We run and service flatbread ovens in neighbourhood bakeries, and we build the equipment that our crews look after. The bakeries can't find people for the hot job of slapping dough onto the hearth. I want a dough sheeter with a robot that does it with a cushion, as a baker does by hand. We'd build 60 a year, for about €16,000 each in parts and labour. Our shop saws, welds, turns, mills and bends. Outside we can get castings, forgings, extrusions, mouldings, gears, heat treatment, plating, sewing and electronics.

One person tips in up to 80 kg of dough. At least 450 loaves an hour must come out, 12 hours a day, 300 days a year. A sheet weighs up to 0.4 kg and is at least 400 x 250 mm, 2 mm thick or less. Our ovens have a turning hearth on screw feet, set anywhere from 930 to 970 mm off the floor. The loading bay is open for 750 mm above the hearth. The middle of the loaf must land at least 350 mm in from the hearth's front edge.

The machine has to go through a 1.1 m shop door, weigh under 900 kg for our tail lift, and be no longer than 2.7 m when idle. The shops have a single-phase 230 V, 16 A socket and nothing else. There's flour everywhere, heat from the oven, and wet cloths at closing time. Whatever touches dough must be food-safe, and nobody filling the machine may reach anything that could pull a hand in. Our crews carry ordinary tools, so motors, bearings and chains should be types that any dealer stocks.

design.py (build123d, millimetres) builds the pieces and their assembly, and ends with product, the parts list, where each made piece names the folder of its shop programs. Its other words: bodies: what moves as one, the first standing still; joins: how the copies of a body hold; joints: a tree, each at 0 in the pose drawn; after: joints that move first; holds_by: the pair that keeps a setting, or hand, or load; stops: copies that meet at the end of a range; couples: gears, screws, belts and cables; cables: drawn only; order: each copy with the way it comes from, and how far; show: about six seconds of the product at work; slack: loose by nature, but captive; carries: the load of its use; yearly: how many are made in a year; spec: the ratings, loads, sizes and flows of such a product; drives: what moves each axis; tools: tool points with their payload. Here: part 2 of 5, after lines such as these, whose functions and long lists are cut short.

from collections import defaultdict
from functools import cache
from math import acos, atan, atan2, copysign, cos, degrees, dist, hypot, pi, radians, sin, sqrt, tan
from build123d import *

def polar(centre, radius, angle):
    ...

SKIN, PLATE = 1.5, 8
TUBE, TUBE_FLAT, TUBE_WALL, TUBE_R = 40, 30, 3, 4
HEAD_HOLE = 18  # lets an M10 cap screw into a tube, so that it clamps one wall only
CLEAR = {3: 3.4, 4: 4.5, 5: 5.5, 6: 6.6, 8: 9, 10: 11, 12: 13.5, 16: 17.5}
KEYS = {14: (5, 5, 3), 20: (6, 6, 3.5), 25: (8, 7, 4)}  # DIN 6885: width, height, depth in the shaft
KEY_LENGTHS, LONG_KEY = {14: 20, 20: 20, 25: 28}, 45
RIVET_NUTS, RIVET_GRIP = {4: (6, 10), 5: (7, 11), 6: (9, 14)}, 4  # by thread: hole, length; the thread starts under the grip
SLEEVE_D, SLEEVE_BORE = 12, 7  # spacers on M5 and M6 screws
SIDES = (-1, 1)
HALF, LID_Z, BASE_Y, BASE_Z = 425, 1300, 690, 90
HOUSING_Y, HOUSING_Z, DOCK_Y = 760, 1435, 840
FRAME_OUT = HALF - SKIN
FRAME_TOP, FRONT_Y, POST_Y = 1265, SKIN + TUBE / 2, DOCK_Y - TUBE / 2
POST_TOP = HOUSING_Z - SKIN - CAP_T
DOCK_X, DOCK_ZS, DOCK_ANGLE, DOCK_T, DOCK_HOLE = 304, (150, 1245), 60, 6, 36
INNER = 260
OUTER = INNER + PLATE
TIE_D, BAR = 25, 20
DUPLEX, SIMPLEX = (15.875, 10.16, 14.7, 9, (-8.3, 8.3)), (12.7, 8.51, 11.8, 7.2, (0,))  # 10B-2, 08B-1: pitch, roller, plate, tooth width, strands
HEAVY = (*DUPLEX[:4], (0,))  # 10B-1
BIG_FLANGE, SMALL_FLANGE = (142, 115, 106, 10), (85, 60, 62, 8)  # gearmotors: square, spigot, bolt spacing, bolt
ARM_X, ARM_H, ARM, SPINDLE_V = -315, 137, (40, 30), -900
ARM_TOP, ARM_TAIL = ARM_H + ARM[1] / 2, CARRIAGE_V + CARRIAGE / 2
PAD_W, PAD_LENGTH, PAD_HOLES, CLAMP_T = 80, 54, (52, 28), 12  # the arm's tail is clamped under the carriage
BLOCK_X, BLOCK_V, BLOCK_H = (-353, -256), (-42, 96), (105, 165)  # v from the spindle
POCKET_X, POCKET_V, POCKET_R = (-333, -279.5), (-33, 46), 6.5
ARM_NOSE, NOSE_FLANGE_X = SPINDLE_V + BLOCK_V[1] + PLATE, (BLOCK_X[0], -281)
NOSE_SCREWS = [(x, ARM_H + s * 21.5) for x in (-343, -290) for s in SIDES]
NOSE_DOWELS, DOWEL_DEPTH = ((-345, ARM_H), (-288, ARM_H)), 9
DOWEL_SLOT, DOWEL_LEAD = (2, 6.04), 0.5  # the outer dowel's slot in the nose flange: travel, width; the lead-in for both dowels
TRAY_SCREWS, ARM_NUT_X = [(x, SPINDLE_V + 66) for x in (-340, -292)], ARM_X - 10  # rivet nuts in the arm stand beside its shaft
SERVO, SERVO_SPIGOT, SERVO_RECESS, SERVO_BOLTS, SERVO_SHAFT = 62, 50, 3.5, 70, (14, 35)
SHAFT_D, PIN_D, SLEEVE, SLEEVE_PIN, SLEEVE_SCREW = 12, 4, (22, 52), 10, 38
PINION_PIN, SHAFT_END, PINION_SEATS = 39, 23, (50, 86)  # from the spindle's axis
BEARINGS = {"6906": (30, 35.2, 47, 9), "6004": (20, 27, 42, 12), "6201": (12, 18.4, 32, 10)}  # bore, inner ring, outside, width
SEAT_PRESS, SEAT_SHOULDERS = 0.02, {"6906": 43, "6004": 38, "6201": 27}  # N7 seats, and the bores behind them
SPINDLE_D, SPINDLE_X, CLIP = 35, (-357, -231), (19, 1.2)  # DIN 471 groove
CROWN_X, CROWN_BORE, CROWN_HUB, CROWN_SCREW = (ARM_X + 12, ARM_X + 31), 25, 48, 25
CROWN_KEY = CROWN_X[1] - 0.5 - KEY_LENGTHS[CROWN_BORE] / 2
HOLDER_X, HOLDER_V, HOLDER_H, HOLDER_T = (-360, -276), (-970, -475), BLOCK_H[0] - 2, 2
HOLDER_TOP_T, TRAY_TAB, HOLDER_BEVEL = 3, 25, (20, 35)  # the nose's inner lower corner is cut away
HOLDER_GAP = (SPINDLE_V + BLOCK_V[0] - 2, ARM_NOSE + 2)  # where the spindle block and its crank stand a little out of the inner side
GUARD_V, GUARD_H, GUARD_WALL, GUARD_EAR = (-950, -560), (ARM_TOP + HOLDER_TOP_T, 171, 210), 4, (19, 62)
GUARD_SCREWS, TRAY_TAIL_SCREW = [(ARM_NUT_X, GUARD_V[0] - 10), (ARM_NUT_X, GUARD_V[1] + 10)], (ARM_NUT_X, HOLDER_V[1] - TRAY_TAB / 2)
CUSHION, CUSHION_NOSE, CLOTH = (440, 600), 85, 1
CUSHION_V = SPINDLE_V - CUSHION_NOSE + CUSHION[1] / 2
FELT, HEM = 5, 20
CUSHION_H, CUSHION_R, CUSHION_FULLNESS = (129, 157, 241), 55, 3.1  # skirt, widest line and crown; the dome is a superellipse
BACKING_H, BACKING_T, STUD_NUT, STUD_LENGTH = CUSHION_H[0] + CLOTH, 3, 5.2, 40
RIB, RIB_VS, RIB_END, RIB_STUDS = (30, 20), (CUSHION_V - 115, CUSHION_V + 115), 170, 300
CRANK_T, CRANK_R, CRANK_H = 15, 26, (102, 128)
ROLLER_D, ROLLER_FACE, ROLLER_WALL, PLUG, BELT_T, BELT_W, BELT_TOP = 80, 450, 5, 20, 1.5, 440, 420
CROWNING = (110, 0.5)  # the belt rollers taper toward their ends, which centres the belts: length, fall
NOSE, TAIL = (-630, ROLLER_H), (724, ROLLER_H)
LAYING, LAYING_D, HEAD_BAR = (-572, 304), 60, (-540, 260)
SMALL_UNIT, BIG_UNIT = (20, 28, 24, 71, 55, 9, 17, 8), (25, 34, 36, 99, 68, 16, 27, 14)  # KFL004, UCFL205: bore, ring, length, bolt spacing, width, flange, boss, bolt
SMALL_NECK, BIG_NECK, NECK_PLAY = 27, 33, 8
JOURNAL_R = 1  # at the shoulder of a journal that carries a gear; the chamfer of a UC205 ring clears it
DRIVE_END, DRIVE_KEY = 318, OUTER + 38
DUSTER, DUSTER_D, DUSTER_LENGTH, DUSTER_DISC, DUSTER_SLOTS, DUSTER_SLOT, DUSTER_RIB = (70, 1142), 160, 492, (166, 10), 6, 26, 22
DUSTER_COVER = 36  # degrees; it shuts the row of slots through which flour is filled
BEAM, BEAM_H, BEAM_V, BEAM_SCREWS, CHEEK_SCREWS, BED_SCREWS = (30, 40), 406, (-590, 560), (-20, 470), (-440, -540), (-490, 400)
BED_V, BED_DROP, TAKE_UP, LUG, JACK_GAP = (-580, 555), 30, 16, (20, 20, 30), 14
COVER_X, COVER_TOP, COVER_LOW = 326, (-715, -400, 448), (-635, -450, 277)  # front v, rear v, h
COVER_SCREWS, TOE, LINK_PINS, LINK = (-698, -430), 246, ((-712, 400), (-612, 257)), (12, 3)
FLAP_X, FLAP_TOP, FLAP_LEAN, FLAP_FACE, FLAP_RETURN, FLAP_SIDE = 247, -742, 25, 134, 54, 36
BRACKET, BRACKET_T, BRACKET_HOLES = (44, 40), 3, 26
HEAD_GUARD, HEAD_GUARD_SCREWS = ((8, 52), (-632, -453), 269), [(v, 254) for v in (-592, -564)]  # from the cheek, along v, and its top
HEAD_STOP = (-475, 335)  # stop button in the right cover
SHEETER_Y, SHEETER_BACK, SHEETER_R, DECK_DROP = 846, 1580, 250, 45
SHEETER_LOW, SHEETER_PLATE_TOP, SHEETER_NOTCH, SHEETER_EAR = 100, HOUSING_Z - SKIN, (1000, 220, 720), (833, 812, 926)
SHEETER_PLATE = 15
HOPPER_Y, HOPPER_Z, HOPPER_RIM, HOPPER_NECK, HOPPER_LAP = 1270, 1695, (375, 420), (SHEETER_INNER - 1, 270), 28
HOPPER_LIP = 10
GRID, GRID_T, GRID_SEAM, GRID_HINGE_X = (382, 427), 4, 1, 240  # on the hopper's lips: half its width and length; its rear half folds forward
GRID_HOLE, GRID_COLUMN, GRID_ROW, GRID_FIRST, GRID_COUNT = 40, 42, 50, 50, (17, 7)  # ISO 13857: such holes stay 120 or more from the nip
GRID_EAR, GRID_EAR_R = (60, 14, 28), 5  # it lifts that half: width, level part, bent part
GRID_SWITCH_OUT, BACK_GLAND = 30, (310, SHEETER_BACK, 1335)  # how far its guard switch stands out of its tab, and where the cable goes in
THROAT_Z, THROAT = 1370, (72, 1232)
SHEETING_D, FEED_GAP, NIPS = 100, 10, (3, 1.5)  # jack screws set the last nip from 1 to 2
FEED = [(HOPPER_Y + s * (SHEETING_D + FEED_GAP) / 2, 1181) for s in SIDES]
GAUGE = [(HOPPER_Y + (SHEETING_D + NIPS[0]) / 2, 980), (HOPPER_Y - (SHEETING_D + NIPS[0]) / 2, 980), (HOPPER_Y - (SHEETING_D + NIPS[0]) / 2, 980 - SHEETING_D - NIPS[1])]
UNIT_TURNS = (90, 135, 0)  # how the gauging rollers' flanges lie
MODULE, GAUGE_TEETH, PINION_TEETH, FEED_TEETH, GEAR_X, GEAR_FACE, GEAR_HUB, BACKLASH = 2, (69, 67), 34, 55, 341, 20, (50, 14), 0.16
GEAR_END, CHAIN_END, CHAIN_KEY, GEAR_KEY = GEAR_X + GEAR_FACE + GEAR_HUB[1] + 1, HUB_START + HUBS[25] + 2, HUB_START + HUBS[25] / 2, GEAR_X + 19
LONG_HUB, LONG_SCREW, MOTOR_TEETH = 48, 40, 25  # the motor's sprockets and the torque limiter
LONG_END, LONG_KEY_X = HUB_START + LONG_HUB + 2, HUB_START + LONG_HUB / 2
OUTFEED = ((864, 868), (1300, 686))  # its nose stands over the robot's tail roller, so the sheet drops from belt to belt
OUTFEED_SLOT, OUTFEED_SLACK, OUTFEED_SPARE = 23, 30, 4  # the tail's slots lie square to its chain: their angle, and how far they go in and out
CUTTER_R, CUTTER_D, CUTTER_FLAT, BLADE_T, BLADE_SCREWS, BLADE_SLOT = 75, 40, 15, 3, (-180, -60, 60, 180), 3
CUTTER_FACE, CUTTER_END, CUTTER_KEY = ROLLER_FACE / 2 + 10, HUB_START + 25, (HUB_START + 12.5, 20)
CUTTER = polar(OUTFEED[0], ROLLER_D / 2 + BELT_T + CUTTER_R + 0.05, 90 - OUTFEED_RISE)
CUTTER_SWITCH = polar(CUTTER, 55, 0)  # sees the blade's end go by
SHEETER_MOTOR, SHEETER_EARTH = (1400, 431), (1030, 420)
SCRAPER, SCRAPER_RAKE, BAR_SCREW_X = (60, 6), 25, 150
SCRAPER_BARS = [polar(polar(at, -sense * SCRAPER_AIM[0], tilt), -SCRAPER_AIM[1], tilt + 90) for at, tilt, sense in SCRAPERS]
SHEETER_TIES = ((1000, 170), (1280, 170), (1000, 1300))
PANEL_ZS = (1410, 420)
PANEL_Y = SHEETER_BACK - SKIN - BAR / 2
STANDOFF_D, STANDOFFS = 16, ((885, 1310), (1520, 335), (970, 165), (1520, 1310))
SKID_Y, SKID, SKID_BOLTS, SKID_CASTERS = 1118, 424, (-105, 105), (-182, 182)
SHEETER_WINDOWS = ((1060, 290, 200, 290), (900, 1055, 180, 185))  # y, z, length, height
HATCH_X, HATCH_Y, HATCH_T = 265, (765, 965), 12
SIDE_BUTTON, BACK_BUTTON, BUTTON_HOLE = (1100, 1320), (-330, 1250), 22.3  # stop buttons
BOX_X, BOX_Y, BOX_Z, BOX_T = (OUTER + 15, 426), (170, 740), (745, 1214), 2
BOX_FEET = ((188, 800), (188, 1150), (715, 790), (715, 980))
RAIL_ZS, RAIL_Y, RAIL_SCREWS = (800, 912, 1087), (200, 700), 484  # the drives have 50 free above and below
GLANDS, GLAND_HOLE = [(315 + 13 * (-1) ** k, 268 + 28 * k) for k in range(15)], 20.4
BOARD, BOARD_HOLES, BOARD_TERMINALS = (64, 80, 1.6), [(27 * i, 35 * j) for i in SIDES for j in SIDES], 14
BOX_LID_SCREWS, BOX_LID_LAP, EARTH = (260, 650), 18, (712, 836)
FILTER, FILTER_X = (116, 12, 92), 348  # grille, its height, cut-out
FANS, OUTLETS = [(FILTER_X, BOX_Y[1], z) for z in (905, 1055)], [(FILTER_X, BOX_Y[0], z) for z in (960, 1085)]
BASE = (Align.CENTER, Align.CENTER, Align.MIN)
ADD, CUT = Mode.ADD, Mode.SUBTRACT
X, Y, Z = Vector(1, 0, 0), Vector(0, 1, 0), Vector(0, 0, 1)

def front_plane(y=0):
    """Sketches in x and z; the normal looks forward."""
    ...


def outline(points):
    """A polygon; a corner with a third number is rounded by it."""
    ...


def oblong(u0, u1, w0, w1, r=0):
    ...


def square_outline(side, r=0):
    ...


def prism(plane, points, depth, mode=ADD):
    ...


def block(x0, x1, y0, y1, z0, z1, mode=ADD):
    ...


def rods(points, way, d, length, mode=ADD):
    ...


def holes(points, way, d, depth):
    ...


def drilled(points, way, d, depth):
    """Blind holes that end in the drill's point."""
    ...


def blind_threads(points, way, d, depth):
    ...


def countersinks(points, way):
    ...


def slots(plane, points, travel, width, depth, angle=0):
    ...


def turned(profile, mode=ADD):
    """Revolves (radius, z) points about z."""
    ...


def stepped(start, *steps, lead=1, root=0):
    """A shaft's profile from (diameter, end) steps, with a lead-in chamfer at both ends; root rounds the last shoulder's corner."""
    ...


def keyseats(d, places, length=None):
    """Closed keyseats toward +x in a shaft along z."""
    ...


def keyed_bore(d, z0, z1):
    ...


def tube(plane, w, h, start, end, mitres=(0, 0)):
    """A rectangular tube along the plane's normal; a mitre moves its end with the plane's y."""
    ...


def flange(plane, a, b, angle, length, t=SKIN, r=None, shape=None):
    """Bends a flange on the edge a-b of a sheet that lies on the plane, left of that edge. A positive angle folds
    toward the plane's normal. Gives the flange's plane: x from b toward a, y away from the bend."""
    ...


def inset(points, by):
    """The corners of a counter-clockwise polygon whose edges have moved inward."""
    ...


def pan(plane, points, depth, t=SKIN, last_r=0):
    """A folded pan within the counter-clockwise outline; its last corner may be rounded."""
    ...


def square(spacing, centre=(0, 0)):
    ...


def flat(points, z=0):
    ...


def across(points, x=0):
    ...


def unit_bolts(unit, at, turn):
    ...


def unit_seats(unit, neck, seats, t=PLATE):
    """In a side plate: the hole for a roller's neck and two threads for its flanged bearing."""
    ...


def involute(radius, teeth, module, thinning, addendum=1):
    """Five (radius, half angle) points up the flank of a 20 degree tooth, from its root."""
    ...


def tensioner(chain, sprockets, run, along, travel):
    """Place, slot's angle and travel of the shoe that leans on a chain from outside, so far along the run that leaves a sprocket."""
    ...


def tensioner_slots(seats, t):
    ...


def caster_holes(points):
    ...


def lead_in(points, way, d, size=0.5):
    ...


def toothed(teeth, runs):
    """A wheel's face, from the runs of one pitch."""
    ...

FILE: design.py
@cache
def make_jack_lug():
    with BuildPart() as lug:
        Box(LUG[2], LUG[1], LUG[0], align=BASE)
        holes([(0, -LUG[1] / 2, LUG[0] / 2 + 1)], Y, 10, LUG[1])
    return lug.part


# ---------------------------------------------------------------- arm, holder and cushion
# Across, these pieces keep the slope's x; the arm's own have their origin on its axis.


@cache
def make_arm_tube():
    with BuildPart() as arm:
        tube(Plane((0, 0, 0), x_dir=-X, z_dir=Y), *ARM, ARM_NOSE, ARM_TAIL)
        holes([(ARM_NUT_X - ARM_X, GUARD_SCREWS[1][1], ARM[1] / 2)], -Z, RIVET_NUTS[5][0], TUBE_WALL)
        holes([(ARM_NUT_X - ARM_X, TRAY_TAIL_SCREW[1], -ARM[1] / 2)], Z, RIVET_NUTS[5][0], TUBE_WALL)
        holes([(-ARM[0] / 2, SLEEVE_V + SLEEVE_SCREW, 0)], X, 9, TUBE_WALL)  # for the coupling's set screw
    return arm.part


def arm_jaw(t, hole):
    with BuildPart() as jaw:
        prism(Plane.XY, oblong(-PAD_W / 2, PAD_W / 2, -PAD_LENGTH / 2, PAD_LENGTH / 2, 5), t)
        holes(flat(square(PAD_HOLES)), Z, hole, t)
    return jaw.part


@cache
def make_arm_pad():
    """Welded only along the last 15 mm of both sides, which locates the arm: no seam lies where the tube bends."""
    return arm_jaw(PLATE, CLEAR[6])


@cache
def make_arm_clamp():
    """Four screws, tightened to 6 N m, draw it up and grip the tube between it and the pad."""
    return arm_jaw(CLAMP_T, 6)


@cache
def make_nose_flange():
    """The inner dowel locates the spindle block in a reamed hole; the outer one clocks it, in a slot that points at that hole."""
    outer, inner = [(x - ARM_X, h - ARM_H) for x, h in NOSE_DOWELS]
    with BuildPart() as plate:
        prism(front_plane(PLATE), oblong(*[x - ARM_X for x in NOSE_FLANGE_X], BLOCK_H[0] + 1 - ARM_H, BLOCK_H[1] - ARM_H, 3), PLATE)
        holes([(0, 0, 0)], Y, 22, PLATE)
        holes([(x - ARM_X, 0, h - ARM_H) for x, h in NOSE_SCREWS], Y, CLEAR[6], PLATE)
        holes([(inner[0], 0, inner[1])], Y, 6, PLATE)
        lead_in([(inner[0], 0, inner[1])], Y, 6, DOWEL_LEAD)
        slots(front_plane(PLATE), [outer], *DOWEL_SLOT, PLATE)
        chamfer(plate.edges(Select.LAST).group_by(Axis.Y)[0], DOWEL_LEAD)
    return plate.part


SERVO_SCREWS = square(SERVO_BOLTS / sqrt(2))


@cache
def make_servo_flange():
    with BuildPart() as plate:
        prism(front_plane(PLATE), square_outline(SERVO, 4), PLATE)
        holes([(0, 0, 0)], Y, 24, PLATE)
        holes([(0, PLATE, 0)], -Y, SERVO_SPIGOT, SERVO_RECESS)
        holes([(x, 0, h) for x, h in SERVO_SCREWS], Y, 5, PLATE)
    return plate.part


SEAT_DEPTHS = {"6906": BEARINGS["6906"][3], "6004": BEARINGS["6004"][3], "6201": BLOCK_V[1] - PINION_SEATS[0]}


@cache
def make_spindle_block():
    """Holds the bevel pair; its origin is where their axes meet."""
    (x0, x1), (p0, p1), (h0, h1) = ([x - ARM_X for x in BLOCK_X], [x - ARM_X for x in POCKET_X], [h - ARM_H for h in BLOCK_H])
    with BuildPart() as body:
        block(x0, x1, *BLOCK_V, h0, h1)
        prism(Plane.XY.offset(h0), oblong(p0, p1, *POCKET_V, POCKET_R), h1 - h0, CUT)
        for at, way, bearing, wall in (((x1, 0, 0), -X, "6906", x1 - p1), ((x0, 0, 0), X, "6004", p0 - x0), ((0, BLOCK_V[1], 0), -Y, "6201", BLOCK_V[1] - POCKET_V[1])):
            d = BEARINGS[bearing][2]
            holes([at], way, d - SEAT_PRESS, SEAT_DEPTHS[bearing])
            holes([at], way, SEAT_SHOULDERS[bearing], wall + 0.5)
            lead_in([at], way, d - SEAT_PRESS)
        blind_threads([(x - ARM_X, BLOCK_V[1], h - ARM_H) for x, h in NOSE_SCREWS], -Y, 6, 14)
        dowels = [(x - ARM_X, BLOCK_V[1], h - ARM_H) for x, h in NOSE_DOWELS]
        holes(dowels, -Y, 6, DOWEL_DEPTH)
        drilled(dowels, -Y, 5.8, DOWEL_DEPTH + 1)
        blind_threads([(x - ARM_X, v - SPINDLE_V, h0) for x, v in TRAY_SCREWS], Z, 5, 10)
    return body.part


SLEEVE_V = ARM_TAIL + PLATE - 5 - SLEEVE[1]
SHAFT_TAIL = SLEEVE_V + 2 * SLEEVE_PIN


@cache
def make_turn_shaft():
    """Ground shafting through the arm, pinned at both ends; z runs from the spindle's axis."""
    with BuildPart() as shaft:
        rods([(0, 0, SHAFT_END)], Z, SHAFT_D, SHAFT_TAIL - SPINDLE_V - SHAFT_END)
        holes([(-SHAFT_D, 0, z) for z in (PINION_PIN, SLEEVE_V + SLEEVE_PIN - SPINDLE_V)], X, PIN_D, 2 * SHAFT_D)
    return shaft.part


@cache
def make_spindle():
    """Along z, which is the slope's x."""
    groove, (outer, _, _, width), inner = BLOCK_X[0] - CLIP[1], BEARINGS["6004"], BEARINGS["6906"][0]
    with BuildPart() as spindle:
        turned(stepped(SPINDLE_X[0], (outer, groove - 0.1), (CLIP[0], BLOCK_X[0]), (outer, BLOCK_X[0] + width), (CROWN_BORE, CROWN_X[1]), (inner, BLOCK_X[1]), (SPINDLE_D, SPINDLE_X[1]), lead=0.5))
        keyseats(CROWN_BORE, [CROWN_KEY])
    return spindle.part


@cache
def make_bearing_spacer():
    """Between the outer rings of the pinion's two bearings."""
    _, _, outside, width = BEARINGS["6201"]
    with BuildPart() as spacer:
        turned(stepped(0, (outside - 0.2, PINION_SEATS[1] - PINION_SEATS[0] - width), lead=0.5))
        Hole(SEAT_SHOULDERS["6201"] / 2)
    return spacer.part


@cache
def make_spindle_crank():
    """Leads back from the spindle, beside the cushion, to the two ribs under it; in the slope's v and h."""
    front, back, (low, high) = SPINDLE_V - CRANK_R, RIB_VS[1] + RIB[0] / 2 + 5, CRANK_H
    with BuildPart() as crank:
        prism(Plane.YZ, [(front, low, 20), (back, low, 4), (back, high, 4), (RIB_VS[0], ARM_H + CRANK_R - 10, 100), (front, ARM_H + CRANK_R + 2, 20)], CRANK_T)
        holes([(0, SPINDLE_V, ARM_H)], X, SPINDLE_D + 0.2, CRANK_T)
    return crank.part


@cache
def make_cushion_rib():
    with BuildPart() as rib:
        tube(Plane.YZ, *RIB, SPINDLE_X[1], RIB_END)
        holes([(s * RIB_STUDS / 2, 0, -RIB[1] / 2) for s in SIDES], Z, CLEAR[6], RIB[1])
    return rib.part


STUDS = [(s * RIB_STUDS / 2, v - CUSHION_V) for v in RIB_VS for s in SIDES]


@cache
def make_cushion_backing():
    w, length, r = CUSHION[0] / 2 - CLOTH, CUSHION[1] / 2 - CLOTH, CUSHION_R - CLOTH
    with BuildPart() as backing:
        prism(Plane.XY, oblong(0.3 - w, w - 0.3, 0.3 - length, length - 0.3, r), BACKING_T)
        holes(flat(STUDS), Z, 6, BACKING_T)
    return backing.part


@cache
def cushion_dome(under=0):
    """The cushion's skin, or what lies so far under it."""
    (skirt, foot, top), half = CUSHION_H, CUSHION[0] / 2
    with BuildPart() as dome:
        for angle in range(0, 85, 7):
            u, w = polar((0, 0), sum(c ** CUSHION_FULLNESS for c in polar((0, 0), 1, angle)) ** (-1 / CUSHION_FULLNESS), angle)
            inward = Vector(u ** (CUSHION_FULLNESS - 1) / half, w ** (CUSHION_FULLNESS - 1) / (top - foot)).normalized() * under
            with BuildSketch(Plane.XY.offset(foot + (top - foot) * w - inward.Y)):
                RectangleRounded(*[size - 2 * (half * (1 - u) + inward.X) for size in CUSHION], CUSHION_R * u * (2 - u) - inward.X)
        loft()
        extrude(dome.faces().sort_by(Axis.Z)[0], amount=foot - skirt + under)
    return dome.part


@cache
def cushion_core(under, low=BACKING_H + BACKING_T):
    with BuildPart() as core:
        add(cushion_dome(under))
        split(bisect_by=Plane.XY.offset(low))
    return core.part


@cache
def make_cushion_pad():
    return cushion_core(CLOTH + FELT)


@cache
def make_cushion_felt():
    """Keeps the hearth's heat off the pad."""
    with BuildPart() as felt:
        add(cushion_dome(CLOTH))
        add(cushion_dome(CLOTH + FELT), mode=CUT)
        split(bisect_by=Plane.XY.offset(BACKING_H + BACKING_T))
    return felt.part


def cushion_rim(by):
    return oblong(by - CUSHION[0] / 2, CUSHION[0] / 2 - by, by - CUSHION[1] / 2, CUSHION[1] / 2 - by, CUSHION_R - by)


@cache
def make_cushion_cover():
    """A cord draws its hem in under the backing; untied, it comes off for washing."""
    with BuildPart() as cover:
        add(cushion_dome())
        add(cushion_core(CLOTH, BACKING_H), mode=CUT)
        prism(Plane.XY.offset(CUSHION_H[0]), cushion_rim(HEM), CLOTH, CUT)
    return cover.part


@cache
def make_holder_tray():
    """A channel with a closed nose; its floor ramps up to the arm at the rear."""
    t, (x0, x1), (v0, v1) = HOLDER_T, HOLDER_X, HOLDER_V
    a, b, front, depth = x0 + 2 * t, x1 - 2 * t, v0 + 2 * t, ARM_TOP - HOLDER_H - 2 * t
    rise, ramp = ARM_H - ARM[1] / 2 - t - HOLDER_H, 30
    run = (rise - 3 * t * (1 - cos(radians(ramp)))) / sin(radians(ramp))
    back = v1 - TRAY_TAB - run * cos(radians(ramp)) - 3 * t * sin(radians(ramp))
    tail, (gap0, gap1), (wide, high) = v1 - back + 1, HOLDER_GAP, HOLDER_BEVEL
    wall = lambda long: [(0, 0), (long, 0), (long + tail, rise, 4), (long + tail, depth), (0, depth)]
    inner, nose = back - 1 - gap1, b - wide - a - 2
    with BuildPart() as tray:
        prism(Plane.XY, [(a, front), (b - wide, front), (x1, gap0), (x1, gap1 - 2), (b, gap1 - 2), (b, back), (a, back)], t)
        flange(Plane.XY, (a, back - 1), (a, front + 1), 90, 0, t, shape=wall(back - front - 2))
        flange(Plane.XY, (b, gap1), (b, back - 1), 90, 0, t, shape=[(inner - p[0], *p[1:]) for p in wall(inner)])
        flange(Plane.XY, (a + 1, front), (b - wide - 1, front), 90, 0, t, shape=[(0, 0), (nose, 0), (nose, depth), (5 - wide, depth), (-wide, high)])
        slope = flange(Plane.XY, (b - 1, back), (a + 1, back), ramp, run, t)
        flange(slope, (b - a - 2, run), (0, run), -ramp, TRAY_TAB, t)
        holes([*flat(TRAY_SCREWS), (*TRAY_TAIL_SCREW, rise)], Z, CLEAR[5], t)
    return tray.part


@cache
def make_holder_top():
    (x0, x1), (v0, v1) = HOLDER_X, HOLDER_V
    with BuildPart() as top:
        prism(Plane.XY, [(x0, v0, 4), (x1 - 8, v0, 4), (x1, v0 + 16, 4), (x1, v1, 4), (x0, v1, 4)], HOLDER_TOP_T)
        prism(Plane.XY, oblong(BLOCK_X[0] - 1, x1, HOLDER_GAP[0], ARM_NOSE + 10), HOLDER_TOP_T, CUT)
        holes(flat(GUARD_SCREWS[:1]), Z, RIVET_NUTS[5][0], HOLDER_TOP_T)
        holes(flat(GUARD_SCREWS[1:]), Z, CLEAR[5], HOLDER_TOP_T)
    return top.part


def guard_shell(wall):
    """The guard's plinth and hump, or the room so far inside them. Rows: h, insets left, right, front and rear, corner radius."""
    low, step, top = GUARD_H
    plinth = ((low, 0, 0, 0, 0, 6), (step - 1.5 - 0.8 * wall, 1, 1, 1, 1, 5.5), (step + 1 - 0.8 * wall, 4, 2, 3.8, 2.5, 10))
    hump = ((step + 4 - 0.8 * wall, 6.5, 2.5, 10, 3.5, 16), (top - 12 - wall / 2, 15, 5, 24, 7, 15), (top - 4 - wall, 20, 9, 33, 12, 13), (top - wall, 28, 16, 46, 22, 9))
    with BuildPart() as shell:
        for h, left, right, front, rear, r in (*plinth, *hump):
            with BuildSketch(Plane.XY.offset(h)):
                add(outline(oblong(HOLDER_X[0] + 1 + left + wall, HOLDER_X[1] - 1 - right - wall, GUARD_V[0] + front + wall, GUARD_V[1] - rear - wall, r - wall)))
        loft(ruled=True)
    return shell.part


@cache
def guard_blank():
    x, (long, wide) = sum(HOLDER_X) / 2, GUARD_EAR
    with BuildPart() as guard:
        add(guard_shell(0))
        for v0, v1 in ((GUARD_V[0] - long, GUARD_V[0] + 12), (GUARD_V[1] - 12, GUARD_V[1] + long)):
            extrude(Plane.XY.offset(GUARD_H[0]) * outline(oblong(x - wide / 2, x + wide / 2, v0, v1, 8)), amount=6, taper=3)
        for v0, v1 in ((GUARD_V[0] - 2.5, GUARD_V[0] + 7), (GUARD_V[1] - 7, GUARD_V[1] + 2.5)):
            extrude(Plane.XY.offset(GUARD_H[0] + 6) * outline(oblong(x + 1 - wide / 2, x - 1 + wide / 2, v0, v1)), amount=3.5, taper=45)
    return guard.part


def guard_notch():
    """Room for the spindle block, in the guard's inner wall."""
    with BuildPart() as notch:
        extrude(Plane.XY.offset(GUARD_H[0]) * outline(oblong(HOLDER_X[1] - 15, HOLDER_X[1] + 10, *HOLDER_GAP)), amount=BLOCK_H[1] + 1.5 - GUARD_H[0], taper=3)
    return notch.part


@cache
def make_holder_guard():
    with BuildPart() as guard:
        add(guard_blank())
        add(guard_shell(GUARD_WALL), mode=CUT)
        add(guard_notch(), mode=CUT)
        holes(flat(GUARD_SCREWS, GUARD_H[0] + 6), -Z, CLEAR[5], 6)
    return guard.part


# ---------------------------------------------------------------- belt rollers, duster and head
# Rollers and shafts lie along z, measured from the machine's middle.

PLUG_D = ROLLER_D - 2 * ROLLER_WALL + 2


def roller_tube(d, crowned=False):
    r, seat, bore, end = d / 2, PLUG_D / 2, ROLLER_D / 2 - ROLLER_WALL, ROLLER_FACE / 2
    rim = r - CROWNING[1] * crowned
    half = [(bore, end - PLUG), (seat, end - PLUG), (seat, end - 0.5), (seat + 0.5, end), (rim - 0.5, end), (rim, end - 0.5), *[(r, end - CROWNING[0])] * crowned]
    with BuildPart() as shell:
        turned([*half, *[(x, -z) for x, z in half[::-1]]])
    return shell.part


@cache
def make_roller_shell():
    return roller_tube(ROLLER_D, crowned=True)


@cache
def make_anvil_shell():
    """The outfeed's nose is straight, for the blade."""
    return roller_tube(ROLLER_D)


def roller_end(length, neck=(SMALL_NECK, OUTER), bore=SMALL_UNIT[0], root=0):
    turned(stepped(ROLLER_FACE / 2 - PLUG, (PLUG_D + 0.08, ROLLER_FACE / 2), neck, (bore, length), root=root))  # 0.08 tight in the shell


@cache
def make_roller_idle_end():
    with BuildPart() as end:
        roller_end(OUTER + SMALL_UNIT[2] + 2)
    return end.part


@cache
def make_roller_drive_end():
    with BuildPart() as end:
        roller_end(DRIVE_END)
        keyseats(20, [DRIVE_KEY])
    return end.part


@cache
def make_laying_roller():
    face, bore = ROLLER_FACE / 2, SMALL_UNIT[0]
    with BuildPart() as roller:
        turned(stepped(-DRIVE_END, (bore, -OUTER), (SMALL_NECK, -face), (LAYING_D, face), (SMALL_NECK, OUTER), (bore, OUTER + SMALL_UNIT[2] + 2)))
        keyseats(20, [-DRIVE_KEY])
    return roller.part


DUSTER_BORE, DUSTER_SPIGOT, DUSTER_HUB, DUSTER_BAR, DUSTER_SCREWS = DUSTER_D - 2 * SKIN, 12, (40, 28), 22, (0, 30, 150, 270)
DUSTER_SHOULDER = DUSTER_LENGTH / 2 - DUSTER_HUB[1]


@cache
def make_duster_shaft():
    with BuildPart() as shaft:
        turned(stepped(-DRIVE_END, (SMALL_UNIT[0], -DUSTER_SHOULDER), (DUSTER_BAR, DUSTER_SHOULDER), (SMALL_UNIT[0], OUTER + SMALL_UNIT[2] + 2)))
        keyseats(20, [-DRIVE_KEY])
    return shaft.part


@cache
def make_duster_disc():
    """Its spigot and hub point into the drum, along -z."""
    r, t, bore, spigot = DUSTER_DISC[0] / 2, DUSTER_DISC[1], SMALL_UNIT[0] / 2, DUSTER_BORE / 2 - 0.1
    with BuildPart() as disc:
        turned([(bore, -DUSTER_HUB[1]), (DUSTER_HUB[0] / 2, -DUSTER_HUB[1]), (DUSTER_HUB[0] / 2, -DUSTER_SPIGOT), (spigot - 1, -DUSTER_SPIGOT), (spigot, 1 - DUSTER_SPIGOT),
                (spigot, 0), (r, 0), (r, t - 2), (r - 2, t), (bore, t)])
        holes([(0, -DUSTER_HUB[0] / 2, 8 - DUSTER_HUB[1])], Y, 6, DUSTER_HUB[0] / 2)
        for angle in DUSTER_SCREWS:
            blind_threads([(*polar((0, 0), spigot, angle), -DUSTER_SPIGOT / 2)], -Vector(polar((0, 0), 1, angle)), 4, 10)
    return disc.part


DUSTER_WINDOW = (DUSTER_RIB / 2, DUSTER_LENGTH / 2 - 14)


@cache
def make_duster_shell():
    """Rolled from sheet, with two rows of slots; its seam lies between two of them."""
    half = 180 * DUSTER_SLOT / pi / (DUSTER_D - SKIN)
    with BuildPart() as shell:
        Cylinder(DUSTER_D / 2, DUSTER_LENGTH)
        Hole(DUSTER_BORE / 2)
        for k in range(DUSTER_SLOTS):
            wedge = [(0, 0), *[polar((0, 0), DUSTER_D, 360 * k / DUSTER_SLOTS + s * half) for s in SIDES]]
            for start in (DUSTER_WINDOW[0], -DUSTER_WINDOW[1]):
                prism(Plane.XY.offset(start), wedge, DUSTER_WINDOW[1] - DUSTER_WINDOW[0], CUT)
        for s in SIDES:
            for angle in DUSTER_SCREWS:
                holes([(0, 0, s * (DUSTER_LENGTH - DUSTER_SPIGOT) / 2)], Vector(polar((0, 0), 1, s * angle)), CLEAR[4], DUSTER_D)
    return shell.part


@cache
def make_duster_cover():
    r, half = DUSTER_D / 2, DUSTER_LENGTH / 2 - 0.5
    with BuildPart() as cover:
        revolve(Plane.XZ.rotated((0, 0, -DUSTER_COVER / 2)) * outline(oblong(r, r + SKIN, -half, half)), Axis.Z, DUSTER_COVER)
        holes([(0, 0, s * (DUSTER_LENGTH - DUSTER_SPIGOT) / 2) for s in SIDES], X, CLEAR[4], DUSTER_D)
    return cover.part


@cache
def make_head_beam():
    """Along the slope's v; threads go right through, so it serves on both sides."""
    with BuildPart() as beam:
        block(-BEAM[0] / 2, BEAM[0] / 2, *BEAM_V, -BEAM[1] / 2, BEAM[1] / 2)
        holes([(-BEAM[0] / 2, v, 0) for v in (*BEAM_SCREWS, *CHEEK_SCREWS)], X, 8, BEAM[0])
        holes([(-BEAM[0] / 2, v, -5) for v in BED_SCREWS], X, 5, BEAM[0])
    return beam.part


@cache
def make_belt_bed():
    x = INNER - BEAM[0] - 2 * SKIN
    with BuildPart() as bed:
        prism(Plane.XY, oblong(-x, x, *BED_V), SKIN)
        flange(Plane.XY, (x, BED_V[0]), (x, BED_V[1]), -90, BED_DROP - 2 * SKIN)
        flange(Plane.XY, (-x, BED_V[1]), (-x, BED_V[0]), -90, BED_DROP - 2 * SKIN)
        holes([(-INNER, v, BEAM_H - 5 - BELT_TOP + BELT_T + SKIN) for v in BED_SCREWS], X, CLEAR[5], 2 * INNER)
    return bed.part


COVER_OUTLINE = [(COVER_LOW[0], COVER_LOW[2]), (COVER_LOW[1], COVER_LOW[2]), (COVER_TOP[1], COVER_TOP[2]), (COVER_TOP[0], COVER_TOP[2])]
HEAD_UNITS = ((NOSE, 0), (LAYING, 0))


@cache
def make_head_cheek():
    """In the slope's v and h; its toe reaches below the cover."""
    low_front, low_rear, top_rear, top_front = inset(COVER_OUTLINE, SKIN)
    with BuildPart() as cheek:
        prism(Plane.YZ, [(low_front[0] + 16, TOE, 8), (HEAD_BAR[0] + 22, TOE, 8), (HEAD_BAR[0] + 30, low_rear[1], 8), (*low_rear, 5), (*top_rear, 5), (*top_front, 4)], PLATE)
        unit_seats(SMALL_UNIT, SMALL_NECK, HEAD_UNITS)
        holes(across([(v, BEAM_H) for v in CHEEK_SCREWS]), X, CLEAR[8], PLATE)
        holes(across([HEAD_BAR]), X, CLEAR[10], PLATE)
        holes(across(LINK_PINS[1:]), X, 6, PLATE)
        holes(across(HEAD_GUARD_SCREWS), X, 5, PLATE)
        holes(across([HEAD_STOP]), X, 12, PLATE)
        blind_threads([(PLATE / 2, v, top_rear[1]) for v in COVER_SCREWS], -Z, 4, 9)
    return cheek.part

def head_cover(side):
    """Open below; its outer face is x = 0. Top and rear fold from the face, and the front folds from the top."""
    low_front, _, top_rear, top_front = COVER_OUTLINE
    deep, relief, tuck = COVER_X - INNER - 2 * SKIN, 19, SKIN + 0.5
    fold = degrees(atan2(top_front[1] - low_front[1], top_front[0] - low_front[0]))
    setback = 2 * SKIN * tan(radians(fold / 2))
    _, low, high, _ = inset(COVER_OUTLINE, 2 * SKIN)
    down = (Vector(low) - high).normalized()
    low, start = (tuple(Vector(at) + down * by)[:2] for at, by in ((low, 2 * SKIN / -down.Y), (high, relief)))
    long = dist(top_front, low_front) - setback
    shoulder = (top_front[0] + 2 * SKIN * tan(radians(fold - 90)), high[1])
    with BuildPart() as cover:
        prism(Plane.YZ, [low_front, low, high, shoulder], SKIN)
        top, wide, tall = flange(Plane.YZ, (high[0] - 0.5, high[1]), (top_front[0] + setback, high[1]), 90, deep), deep - 1, dist(low, start)
        flange(top, (0, deep), (0, 1), fold, 0, shape=[(0, 0), (wide, 0), (wide, long), (-tuck, long), (-tuck, 2), (0, 2)])
        flange(Plane.YZ, low, start, 90, 0, shape=[(-relief, 0), (tall, 0), (tall, deep), (-relief, deep)])
        holes([(COVER_X - INNER - PLATE / 2, v, COVER_TOP[2]) for v in COVER_SCREWS], -Z, CLEAR[4], SKIN)
        if side > 0:
            holes(across([HEAD_STOP]), X, BUTTON_HOLE, SKIN)
            mirror(about=Plane.YZ, mode=Mode.REPLACE)
    return cover.part


@cache
def make_left_head_cover():
    return head_cover(-1)


@cache
def make_right_head_cover():
    return head_cover(1)


@cache
def make_head_chain_guard():
    """Shuts the left cover from below; its tab lies on the cheek, at x = 0."""
    ((near, far), (v0, v1), top), t = HEAD_GUARD, BRACKET_T
    floor, a, b = Plane.XY.offset(top - t), HEAD_GUARD_SCREWS[0][0] - 9, HEAD_GUARD_SCREWS[1][0] + 9
    with BuildPart() as guard:
        prism(floor, [(-far, v0, 5), (-near, v0, 3), (-near, a), (-2 * t, a), (-2 * t, b), (-near, b), (-near, v1, 3), (-far, v1, 5)], t)
        flange(floor, (-2 * t, a), (-2 * t, b), -90, top - 2 * t - TOE, t)
        holes(across(HEAD_GUARD_SCREWS), -X, CLEAR[5], t)
    return guard.part


BRACKET_X = INNER + PLATE / 2 - BRACKET_HOLES / 2


@cache
def make_head_flap():
    """Stands before the nose roller and guides the sheet down."""
    top, x = Plane.XY.offset(COVER_TOP[2] - SKIN), FLAP_X - 2 * SKIN
    with BuildPart() as flap:
        prism(top, oblong(-x, x, FLAP_TOP, FLAP_TOP + FLAP_RETURN), SKIN)
        face = flange(top, (-x, FLAP_TOP), (x, FLAP_TOP), -90 - FLAP_LEAN, FLAP_FACE)
        start = 22
        flange(face, (2 * x, start), (2 * x, FLAP_FACE), -90, FLAP_SIDE)
        flange(face, (0, FLAP_FACE), (0, start), -90, FLAP_SIDE)
        holes([(s * (BRACKET_X - BRACKET_HOLES / 2), COVER_SCREWS[0], COVER_TOP[2]) for s in SIDES], -Z, CLEAR[4], SKIN)
        holes([(-INNER, *LINK_PINS[0])], X, CLEAR[6], 2 * INNER)
    return flap.part


@cache
def make_flap_bracket():
    w, top = BRACKET[0] / 2, Plane.XY.offset(COVER_TOP[2])
    with BuildPart() as bracket:
        prism(top, oblong(-w, w, FLAP_TOP, COVER_SCREWS[0] + 9), BRACKET_T)
        flange(top, (-w, FLAP_TOP), (w, FLAP_TOP), -90 - FLAP_LEAN, BRACKET[1], BRACKET_T)
        holes([(s * BRACKET_HOLES / 2, COVER_SCREWS[0], COVER_TOP[2]) for s in SIDES], Z, CLEAR[4], BRACKET_T)
    return bracket.part


@cache
def make_flap_link():
    span = dist(*LINK_PINS)
    with BuildPart() as link:
        with BuildSketch():
            with Locations((span / 2, 0)):
                SlotCenterToCenter(span, LINK[0] + 2)
        extrude(amount=LINK[1])
        holes([(0, 0, 0), (span, 0, 0)], Z, CLEAR[6], LINK[1])
    return link.part


def screw_spacer(length):
    with BuildPart() as spacer:
        Cylinder(SLEEVE_D / 2, length, align=BASE)
        Hole(SLEEVE_BORE / 2)
    return spacer.part


@cache
def make_link_spacer():
    return screw_spacer(INNER - FLAP_X - LINK[1])


# ---------------------------------------------------------------- control box

BOX_OUTLINE = [(BOX_Y[0], BOX_Z[0]), (BOX_Y[1], BOX_Z[0]), (BOX_Y[1], BOX_Z[1]), (BOX_Y[0], BOX_Z[1])]
RAIL_HOLES = [(sum(RAIL_Y) / 2 + s * RAIL_SCREWS / 2, z) for z in RAIL_ZS for s in SIDES]
BOX_DEPTH = BOX_X[1] - BOX_X[0]


@cache
def make_control_box():
    with BuildPart() as box:
        pan(Plane.YZ, BOX_OUTLINE, BOX_DEPTH, BOX_T)
        holes(across(BOX_FEET), X, CLEAR[6], BOX_T)
        holes(across(RAIL_HOLES), X, RIVET_NUTS[4][0], BOX_T)
        holes([(x - BOX_X[0], y, BOX_Z[0]) for x, y in GLANDS], Z, GLAND_HOLE, BOX_T)
        holes([(BOX_DEPTH - 8, y, BOX_Z[0]) for y in BOX_LID_SCREWS], Z, RIVET_NUTS[4][0], BOX_T)
        holes(across([EARTH]), X, 6, BOX_T)
        for at, way in (*[(at, Y) for at in FANS], *[(at, -Y) for at in OUTLETS]):
            prism(Plane(Vector(at) - X * BOX_X[0], z_dir=-way), square_outline(FILTER[2]), BOX_T, CUT)
    return box.part


@cache
def make_control_box_lid():
    with BuildPart() as lid:
        pan(Plane.YZ, inset(BOX_OUTLINE, -SKIN), BOX_LID_LAP + 2 * SKIN)
        holes([(8 + 2 * SKIN, y, BOX_Z[0]) for y in BOX_LID_SCREWS], -Z, CLEAR[4], SKIN)
        mirror(about=Plane.YZ, mode=Mode.REPLACE)
    return lid.part


@cache
def make_brake_board():
    """Lets the PLC and the safety relay switch the reach motor's 24 V brake."""
    with BuildPart() as board:
        Box(*BOARD, align=BASE)
        holes(flat(BOARD_HOLES), Z, 3.2, BOARD[2])
    return board.part


@cache
def make_box_foot():
    return screw_spacer(BOX_X[0] - OUTER)


# ---------------------------------------------------------------- sheeter

SHEETER_UNITS = (*[(at, 90) for at in FEED], *zip(GAUGE, UNIT_TURNS), (CUTTER, 90))
OUTFEED_UNITS = ((OUTFEED[0], 90), (OUTFEED[1], 90 + OUTFEED_SLOT))
CURVE = (SHEETER_BACK - SHEETER_R, SHEETER_LOW + SHEETER_R)  # centre of the rounded lower corner
PANEL_BARS = [(PANEL_Y, z) for z in PANEL_ZS]
MOTOR_WHEELS, CUTTER_WHEELS = ((SHEETER_MOTOR, MOTOR_TEETH), (GAUGE[2], MOTOR_TEETH)), ((GAUGE[1], 25), (CUTTER, 17))
OUTFEED_WHEELS = ((GAUGE[2], 17), (OUTFEED[1], 13))
SHEETER_TENSIONERS = (tensioner(SIMPLEX, CUTTER_WHEELS, 1, 0.45, 45), tensioner(HEAVY, MOTOR_WHEELS, 0, 0.3, 50))  # left, right


@cache
def make_sheeter_plate():
    """Thick enough for the bearings' M14 threads."""
    y, (notch, low, high), (ear, z0, z1), back, t = SHEETER_Y, SHEETER_NOTCH, SHEETER_EAR, SHEETER_BACK - SKIN - 1, SHEETER_PLATE
    with BuildPart() as plate:
        prism(Plane.YZ, [(y, BASE_Z, 10), (CURVE[0] - 15, BASE_Z, 10), (back, CURVE[1] + 10, 40), (back, SHEETER_PLATE_TOP, 5), (y, SHEETER_PLATE_TOP, 10),
                         (y, z1, 5), (ear, z1, 5), (ear, z0, 5), (y, z0, 5), (y, high, 10), (notch, high, 30), (notch, low, 30), (y, low, 10)], t)
        for y0, z, length, height in SHEETER_WINDOWS:
            prism(Plane.YZ, oblong(y0, y0 + length, z, z + height, 40), t, CUT)
        unit_seats(BIG_UNIT, BIG_NECK, SHEETER_UNITS, t)
        unit_seats(SMALL_UNIT, SMALL_NECK, OUTFEED_UNITS[:1], t)
        for points, width in (([OUTFEED[1]], SMALL_NECK + NECK_PLAY), (unit_bolts(SMALL_UNIT, *OUTFEED_UNITS[1]), CLEAR[10])):
            slots(Plane.YZ, [polar(p, (OUTFEED_SPARE - OUTFEED_SLACK) / 2, OUTFEED_SLOT) for p in points], OUTFEED_SLACK + OUTFEED_SPARE, width, t, OUTFEED_SLOT)
        holes(across([CUTTER_SWITCH]), X, 12, t)
        holes(across([SHEETER_MOTOR]), X, BIG_FLANGE[1] + 0.3, t)
        holes(across([*SHEETER_TIES, *square(BIG_FLANGE[2], SHEETER_MOTOR), *[(DOCK_Y + DOCK_HOLE, z) for z in DOCK_ZS]]), X, CLEAR[10], t)
        holes(across([*SCRAPER_BARS, *PANEL_BARS]), X, CLEAR[8], t)
        holes(across([(SKID_Y + y, BASE_Z + TUBE / 2) for y in SKID_BOLTS]), X, 10, t)
        holes(across([SHEETER_EARTH]), X, 6, t)
        tensioner_slots(SHEETER_TENSIONERS, t)
    return plate.part


@cache
def make_skid():
    with BuildPart() as skid:
        tube(Plane.ZX, TUBE, TUBE, -SKID / 2, SKID / 2)
        holes([(-TUBE / 2, y, 0) for y in SKID_BOLTS], X, HEAD_HOLE, TUBE_WALL)
        holes([(TUBE / 2, y, 0) for y in SKID_BOLTS], -X, CLEAR[10], TUBE_WALL)
        caster_holes([(0, y) for y in SKID_CASTERS])
    return skid.part


@cache
def make_docking_bracket():
    with BuildPart() as bracket:
        prism(Plane.XY.offset(-TUBE / 2), [(0, 0), (DOCK_ANGLE, 0), (DOCK_ANGLE, DOCK_T), (DOCK_T, DOCK_T), (DOCK_T, DOCK_ANGLE), (0, DOCK_ANGLE)], TUBE)
        holes([(DOCK_HOLE, 0, 0)], Y, CLEAR[10], DOCK_T)
        holes([(0, DOCK_HOLE, 0)], X, CLEAR[10], DOCK_T)
    return bracket.part


@cache
def make_cover_standoff():
    with BuildPart() as standoff:
        Cylinder(STANDOFF_D / 2, FRAME_OUT - OUTER, align=BASE)
        blind_threads([(0, 0, FRAME_OUT - OUTER)], -Z, 6, 14)
    return standoff.part


@cache
def make_sheeting_shell():
    """For the hopper and gauging rollers, from hollow bar."""
    return roller_tube(SHEETING_D)


def sheeting_end(length, keys, key_length=None, root=0):
    with BuildPart() as end:
        roller_end(length, (BIG_NECK, OUTER + 2), BIG_UNIT[0], root)
        keyseats(25, keys, key_length)
    return end.part


@cache
def make_sheeting_gear_end():
    """Its gear overhangs the bearing, so it is turned from bar that is sold quenched and tempered (1.4021 +QT800)."""
    return sheeting_end(GEAR_END, [CHAIN_KEY, GEAR_KEY], root=JOURNAL_R)


@cache
def make_sheeting_chain_end():
    return sheeting_end(CHAIN_END, [CHAIN_KEY])


@cache
def make_sheeting_drive_end():
    return sheeting_end(LONG_END, [LONG_KEY_X], LONG_KEY)


@cache
def make_cutter_shaft():
    face, bore, shoulder = ROLLER_FACE / 2, BIG_UNIT[0], OUTER + 2
    with BuildPart() as shaft:
        turned(stepped(-OUTER - BIG_UNIT[2], (bore, -shoulder), (BIG_NECK, -CUTTER_FACE), (CUTTER_D, CUTTER_FACE), (BIG_NECK, shoulder), (bore, CUTTER_END)))
        block(CUTTER_FLAT, CUTTER_D, -CUTTER_D, CUTTER_D, -face, face, CUT)
        blind_threads([(CUTTER_FLAT, 0, z) for z in BLADE_SCREWS], -X, 6, 12)
        keyseats(25, CUTTER_KEY[:1], CUTTER_KEY[1])
    return shaft.part


BLADE_LAND, BLADE_BEVEL = 1, 20
BLADE_REACH = sqrt(CUTTER_R ** 2 - (CUTTER_FLAT + BLADE_LAND) ** 2)


@cache
def make_cutter_blade():
    """Lies on z = 0, its edge toward +y. In its slots it is set to kiss the belt: the blunt land pinches the dough off and spares the belt."""
    heel = BLADE_REACH - (BLADE_T - BLADE_LAND) / tan(radians(BLADE_BEVEL))
    with BuildPart() as blade:
        prism(Plane.YZ.offset(-BELT_W / 2), [(-12, 0), (BLADE_REACH, 0), (BLADE_REACH, BLADE_LAND), (heel, BLADE_T), (-12, BLADE_T)], BELT_W)
        slots(Plane.XY, [(x, 0) for x in BLADE_SCREWS], BLADE_SLOT, CLEAR[6], BLADE_T, 90)
    return blade.part


SCRAPER_LAND = 1


@cache
def make_scraper():
    (w, t), tip = SCRAPER, SCRAPER[0] - BAR / 2
    with BuildPart() as scraper:
        prism(Plane.YZ.offset(-BELT_W / 2), [(-BAR / 2, 0), (tip, 0), (tip, SCRAPER_LAND), (tip - t + SCRAPER_LAND, t), (-BAR / 2, t)], BELT_W)
        holes([(s * BAR_SCREW_X, 0, 0) for s in SIDES], Z, CLEAR[5], t)
        countersinks([(s * BAR_SCREW_X, 0, t) for s in SIDES], -Z)  # the dough slides over the screws
    return scraper.part


GEAR_SCREW = GEAR_FACE + GEAR_HUB[1] / 2


def spur_gear(teeth):
    """A tooth and the keyway look along +x."""
    flank = involute(MODULE * teeth / 2, teeth, MODULE, BACKLASH / 2)
    rise, fall = ([polar((0, 0), r, s * degrees(a)) for r, a in flank] for s in SIDES)
    with BuildPart() as gear:
        extrude(toothed(teeth, [(rise[0], rise[2], rise[4]), (rise[4], fall[4]), (fall[4], fall[2], fall[0]), (fall[0], polar((0, 0), flank[0][0], 360 / teeth - degrees(flank[0][1])))]), amount=GEAR_FACE, dir=Z)
        rods([(0, 0, GEAR_FACE)], Z, *GEAR_HUB)
        keyed_bore(25, 0, GEAR_FACE + GEAR_HUB[1])
        holes([(GEAR_HUB[0] / 2, 0, GEAR_SCREW)], -X, 6, GEAR_HUB[0] / 2)
    return gear.part


@cache
def make_first_gauge_gear():
    return spur_gear(GAUGE_TEETH[0])


@cache
def make_middle_gauge_gear():
    return spur_gear(GAUGE_TEETH[1])


@cache
def make_gauge_pinion():
    return spur_gear(PINION_TEETH)


@cache
def make_hopper_gear():
    return spur_gear(FEED_TEETH)


def hopper_half(axis, z):
    """Half the hopper's outside width (axis 0) or length (axis 1) at a height."""
    return HOPPER_NECK[axis] + (HOPPER_RIM[axis] - HOPPER_NECK[axis]) * (z - HOUSING_Z) / (HOPPER_Z - HOUSING_Z)


HOPPER_LEANS = [atan((HOPPER_RIM[k] - HOPPER_NECK[k]) / (HOPPER_Z - HOUSING_Z)) for k in (0, 1)]


def on_plane(plane, points):
    return [tuple(plane.to_local_coords(Vector(p)))[:2] for p in points]


def hopper_lip(plane, a, b, lean, short):
    """Folds a wall's rim outward, until it lies level."""
    way = (Vector(b) - a).normalized() * short
    flange(plane, tuple(way + a)[:2], tuple(-way + b)[:2], degrees(lean) - 90, HOPPER_LIP)


@cache
def make_hopper_side():
    """The right wall, about the hopper's axis. Its flanges lap the end walls, and its tip reaches into the rollers' nip."""
    lean = HOPPER_LEANS[0]
    outside = Plane((HOPPER_NECK[0], 0, HOUSING_Z), x_dir=-Y, z_dir=(-cos(lean), 0, sin(lean)))
    fold = degrees(acos(sin(lean) * sin(HOPPER_LEANS[1])))
    proud = (SKIN - 2 * SKIN * tan(radians(fold / 2)) * sin(radians(fold))) / cos(HOPPER_LEANS[1])
    lap_z, tip = HOUSING_Z + 22, FEED[0][1] + 34
    half = [(15, tip), (THROAT[0] - 32, THROAT[1] + 2), (THROAT[0] + 4, THROAT[1] + 2), (hopper_half(1, THROAT_Z), THROAT_Z), (hopper_half(1, lap_z) + proud, lap_z), (HOPPER_RIM[1] + proud, HOPPER_Z)]
    points = on_plane(outside, [(hopper_half(0, z), y, z) for y, z in (*[(-y, z) for y, z in half], *half[::-1])])
    with BuildPart() as wall:
        prism(outside, points, SKIN)
        for a, b in ((points[4], points[5]), (points[6], points[7])):
            long = dist(a, b)
            flange(outside, a, b, fold, 0, shape=[(0, 0), (long, 0), (long - 14, HOPPER_LAP), (14, HOPPER_LAP)])
        hopper_lip(outside, points[5], points[6], lean, 6)
    return wall.part


@cache
def make_hopper_end():
    """The rear wall, about the hopper's axis; below the deck it bends in to the roller."""
    lean = HOPPER_LEANS[1]
    outside = Plane((0, HOPPER_NECK[1], HOUSING_Z), x_dir=X, z_dir=(0, -cos(lean), sin(lean)))
    edge = lambda z: hopper_half(0, z) - 2.6
    points = on_plane(outside, [(s * edge(z), hopper_half(1, z), z) for s, z in ((-1, THROAT_Z), (1, THROAT_Z), (1, HOPPER_Z), (-1, HOPPER_Z))])
    run, drop = hopper_half(1, THROAT_Z) - THROAT[0], THROAT_Z - THROAT[1]
    taper, wide = edge(THROAT_Z) - edge(THROAT[1]), 2 * edge(THROAT_Z)
    with BuildPart() as wall:
        prism(outside, points, SKIN)
        flange(outside, points[0], points[1], degrees(atan2(run, drop) - lean), 0, shape=[(0, 0), (wide, 0), (wide - taper, hypot(run, drop) - 4), (taper, hypot(run, drop) - 4)])
        hopper_lip(outside, points[2], points[3], lean, 12)
    return wall.part


GRID_Z = HOPPER_Z + SKIN * (2 - sin(HOPPER_LEANS[0]))


def grid_half():
    """From the hinge line toward +y."""
    columns, rows = GRID_COUNT
    prism(Plane.XY, oblong(-GRID[0], GRID[0], GRID_SEAM, GRID[1], 10), GRID_T)
    holes([((i - (columns - 1) / 2) * GRID_COLUMN, GRID_FIRST + (j + i % 2 / 2) * GRID_ROW, 0) for i in range(columns) for j in range(rows)], Z, GRID_HOLE, GRID_T)


@cache
def make_hopper_grid():
    """Keeps hands from the hopper rollers; it is stitch welded over the hopper's front half."""
    with BuildPart() as grid:
        grid_half()
    return grid.part


@cache
def make_hopper_flap():
    """Opens the hopper's rear half for filling. Its ear stands square to the rear wall, and carries the guard switch's actuator."""
    x, y = GRID_EAR[0] / 2, GRID[1] + GRID_EAR[1]
    with BuildPart() as flap:
        grid_half()
        block(-x, x, GRID[1], y, 0, GRID_T)
        flange(Plane.XY, (x, y), (-x, y), -degrees(HOPPER_LEANS[1]), GRID_EAR[2], GRID_T, GRID_EAR_R)
    return flap.part


@cache
def make_sheeter_deck():
    x, front, back = HALF - 2 * SKIN, DOCK_Y + 1, SHEETER_BACK - SKIN
    with BuildPart() as deck:
        prism(Plane.XY, oblong(-x, x, front, back), SKIN)
        flange(Plane.XY, (x, front), (x, back - 1), -90, DECK_DROP - 2 * SKIN)
        flange(Plane.XY, (-x, back - 1), (-x, front), -90, DECK_DROP - 2 * SKIN)
        flange(Plane.XY, (x - 1, back), (1 - x, back), -90, DECK_DROP - 2 * SKIN)
        prism(Plane.XY, oblong(-HOPPER_NECK[0], HOPPER_NECK[0], HOPPER_Y - HOPPER_NECK[1], HOPPER_Y + HOPPER_NECK[1]), SKIN, CUT)
        prism(Plane.XY, oblong(20 - HATCH_X, HATCH_X - 20, front + 20, HATCH_Y[1] - 15, 10), SKIN, CUT)
        holes([(s * BAR_SCREW_X, back, PANEL_ZS[0] - HOUSING_Z + SKIN) for s in SIDES], Y, CLEAR[5], 3 * SKIN)
    return deck.part


@cache
def make_hatch():
    top = Plane((0, 0, HATCH_T), x_dir=X, z_dir=-Z)
    with BuildPart() as hatch:
        pan(top, [p[:2] for p in oblong(-HATCH_X, HATCH_X, -HATCH_Y[1], -HATCH_Y[0])], HATCH_T)
        holes([(0, POST_Y, HATCH_T)], -Z, CLEAR[6], SKIN)
    return hatch.part


@cache
def make_hatch_spacer():
    return screw_spacer(HOUSING_Z + HATCH_T - SKIN - POST_TOP)


@cache
def make_sheeter_back():
    """Rolled under at its foot."""
    face, x = front_plane(SHEETER_BACK), HALF - 2 * SKIN
    with BuildPart() as panel:
        prism(face, oblong(-x, x, CURVE[1], SHEETER_PLATE_TOP - 3), SKIN)
        flange(face, (-x, CURVE[1]), (x, CURVE[1]), 85, 15, r=SHEETER_R - SKIN)
        holes([(s * BAR_SCREW_X, SHEETER_BACK, z) for s in SIDES for z in PANEL_ZS], -Y, CLEAR[5], SKIN)
        holes([(BACK_BUTTON[0], SHEETER_BACK, BACK_BUTTON[1])], -Y, BUTTON_HOLE, SKIN)
        holes([BACK_GLAND], -Y, GLAND_HOLE, SKIN)
    return panel.part


def sheeter_cover(side):
    """Its outer face is x = 0. Its foot folds in to the skid, which shuts the chains' room from below."""
    front, top, fold = DOCK_Y + 1, HOUSING_Z - DECK_DROP - 1, SHEETER_LOW + 2 * SKIN
    with BuildPart() as cover:
        prism(Plane.YZ, [(front, SHEETER_LOW), (SHEETER_BACK, SHEETER_LOW, SHEETER_R), (SHEETER_BACK, top), (front, top)], SKIN)
        block(0, SKIN, front, CURVE[0] - 5, SHEETER_LOW, fold, CUT)
        flange(Plane.YZ, (front, fold), (CURVE[0] - 8, fold), 90, HALF - 2 * SKIN - OUTER - TUBE - 2)
        holes(across(STANDOFFS), X, CLEAR[6], SKIN)
        if side > 0:
            holes(across([SIDE_BUTTON]), X, BUTTON_HOLE, SKIN)
            mirror(about=Plane.YZ, mode=Mode.REPLACE)
    return cover.part


@cache
def make_left_sheeter_cover():
    return sheeter_cover(-1)


@cache
def make_right_sheeter_cover():
    return sheeter_cover(1)

# ---------------------------------------------------------------- bought parts, drawn to their catalogue sizes

HEADS = {"ISO4762": {4: (7, 4), 5: (8.5, 5), 6: (10, 6), 8: (13, 8), 10: (16, 10)}, "ISO7380": {3: (5.7, 1.65), 4: (7.6, 2.2), 5: (9.5, 2.75), 6: (10.5, 3.3)},
         "ISO4017": {8: (13, 5.3), 10: (16, 6.4), 14: (21, 8.8), 16: (24, 10)}}
NUTS = {4: (7, 3.2), 5: (8, 4.7), 6: (10, STUD_NUT), 8: (13, 6.8), 10: (16, 8.4), 12: (18, 10.8), 16: (24, 14.8)}


def hexagon(flats, z0, z1, mode=ADD):
    prism(Plane.XY.offset(z0), [polar((0, 0), flats / sqrt(3), 60 * k) for k in range(6)], z1 - z0, mode)


@cache
def make_screw(standard, d, length):
    with BuildPart() as screw:
        turned([(0, -length), (d / 2 - 0.4, -length), (d / 2, 0.4 - length), (d / 2, 0), (0, 0)])
        if standard == "ISO4026":
            hexagon(d / 2, -0.4 * d, 0, CUT)
        elif standard == "ISO10642":
            turned([(0, -0.62 * d), (d / 2, -0.62 * d), (1.12 * d, 0), (0, 0)])
            hexagon(0.6 * d, -0.4 * d, 0, CUT)
        elif standard == "ISO4017":
            hexagon(HEADS[standard][d][0], 0, HEADS[standard][d][1])
        else:
            wide, high = HEADS[standard][d]
            turned([(0, 0), (wide / 2, 0), *([(wide / 2, high, 0.1 * d)] if standard == "ISO4762" else [(wide / 2, 0.2 * high), (0.36 * wide, 0.8 * high, d / 2), (0.2 * wide, high)]), (0, high)])
            hexagon((0.75 if standard == "ISO4762" else 0.6) * d, 0.45 * high, high, CUT)
    return screw.part


@cache
def make_nut(d):
    with BuildPart() as nut:
        hexagon(NUTS[d][0], 0, NUTS[d][1])
        Hole(d / 2)
    return nut.part


@cache
def make_ring(bore, outside, width):
    """A washer, a circlip, a sleeve or a bearing's ring."""
    with BuildPart() as ring:
        Cylinder(outside / 2, width, align=BASE)
        Hole(bore / 2)
    return ring.part


@cache
def make_rivet_nut(d):
    """Flush at z = 0. Drawn without the bulge that it gets behind the wall when it is set"""
    hole, length = RIVET_NUTS[d]
    with BuildPart() as nut:
        rods([(0, 0, 0)], -Z, hole, length)
        Hole(d / 2)
        holes([(0, 0, 0)], -Z, d + 0.6, RIVET_GRIP)
    return nut.part


@cache
def make_sieve():
    """Lines the duster's shell, but for the row of slots under the cover."""
    r, half = DUSTER_BORE / 2 - 0.05, DUSTER_LENGTH / 2 - DUSTER_SPIGOT
    with BuildPart() as sieve:
        revolve(Plane.XZ.rotated((0, 0, DUSTER_COVER / 3)) * outline(oblong(r - 0.5, r, -half, half)), Axis.Z, 360 - 2 * DUSTER_COVER / 3)
    return sieve.part


@cache
def make_circlip():
    with BuildPart() as clip:
        with Locations((-0.6, 0)):
            Cylinder(24 / 2, CLIP[1], align=BASE)
        rods([(11.5, s * 3.6, 0) for s in SIDES], Z, 5, CLIP[1])
        holes([(11.8, s * 3.6, 0) for s in SIDES], Z, 2, CLIP[1])
        Hole(CLIP[0] / 2)
        block(0, 20, -1.2, 1.2, 0, CLIP[1], CUT)
    return clip.part


@cache
def make_pin(d, length):
    with BuildPart() as pin:
        turned(stepped(0, (d, length), lead=0.4))
    return pin.part


def key_shape(d, z, length=None):
    width, height, depth = KEYS[d]
    with BuildSketch() as sketch:
        with Locations((0, z)):
            SlotOverall(length or KEY_LENGTHS[d], width, rotation=90)
    extrude(Plane.YZ.offset(d / 2 - depth) * sketch.sketch, amount=height)


@cache
def make_key(d, length=None):
    """As it lies in a shaft along z."""
    with BuildPart() as key:
        key_shape(d, 0, length)
    return key.part


@cache
def make_wing_nut():
    with BuildPart() as nut:
        turned([(0, 0), (6, 0), (4.8, 7.8), (0, 7.8)])
        prism(front_plane(1.2), [(-5.5, 2.8), (5.5, 2.8), (15, 10.2), (15, 13.8), (10.2, 15.6), (4, 7.8), (-4, 7.8), (-10.2, 15.6), (-15, 13.8), (-15, 10.2)], 2.4)
        Hole(3)
    return nut.part


@cache
def make_knob(length):
    with BuildPart() as knob:
        turned([(0, -length), (3, -length), (3, 0), (6, 0), (6, 5), (11, 7, 1), (11, 15, 3), (0, 15)])
    return knob.part


def make_inner_ring(name):
    bore, inner, _, width = BEARINGS[name]
    return make_ring(bore, inner, width)
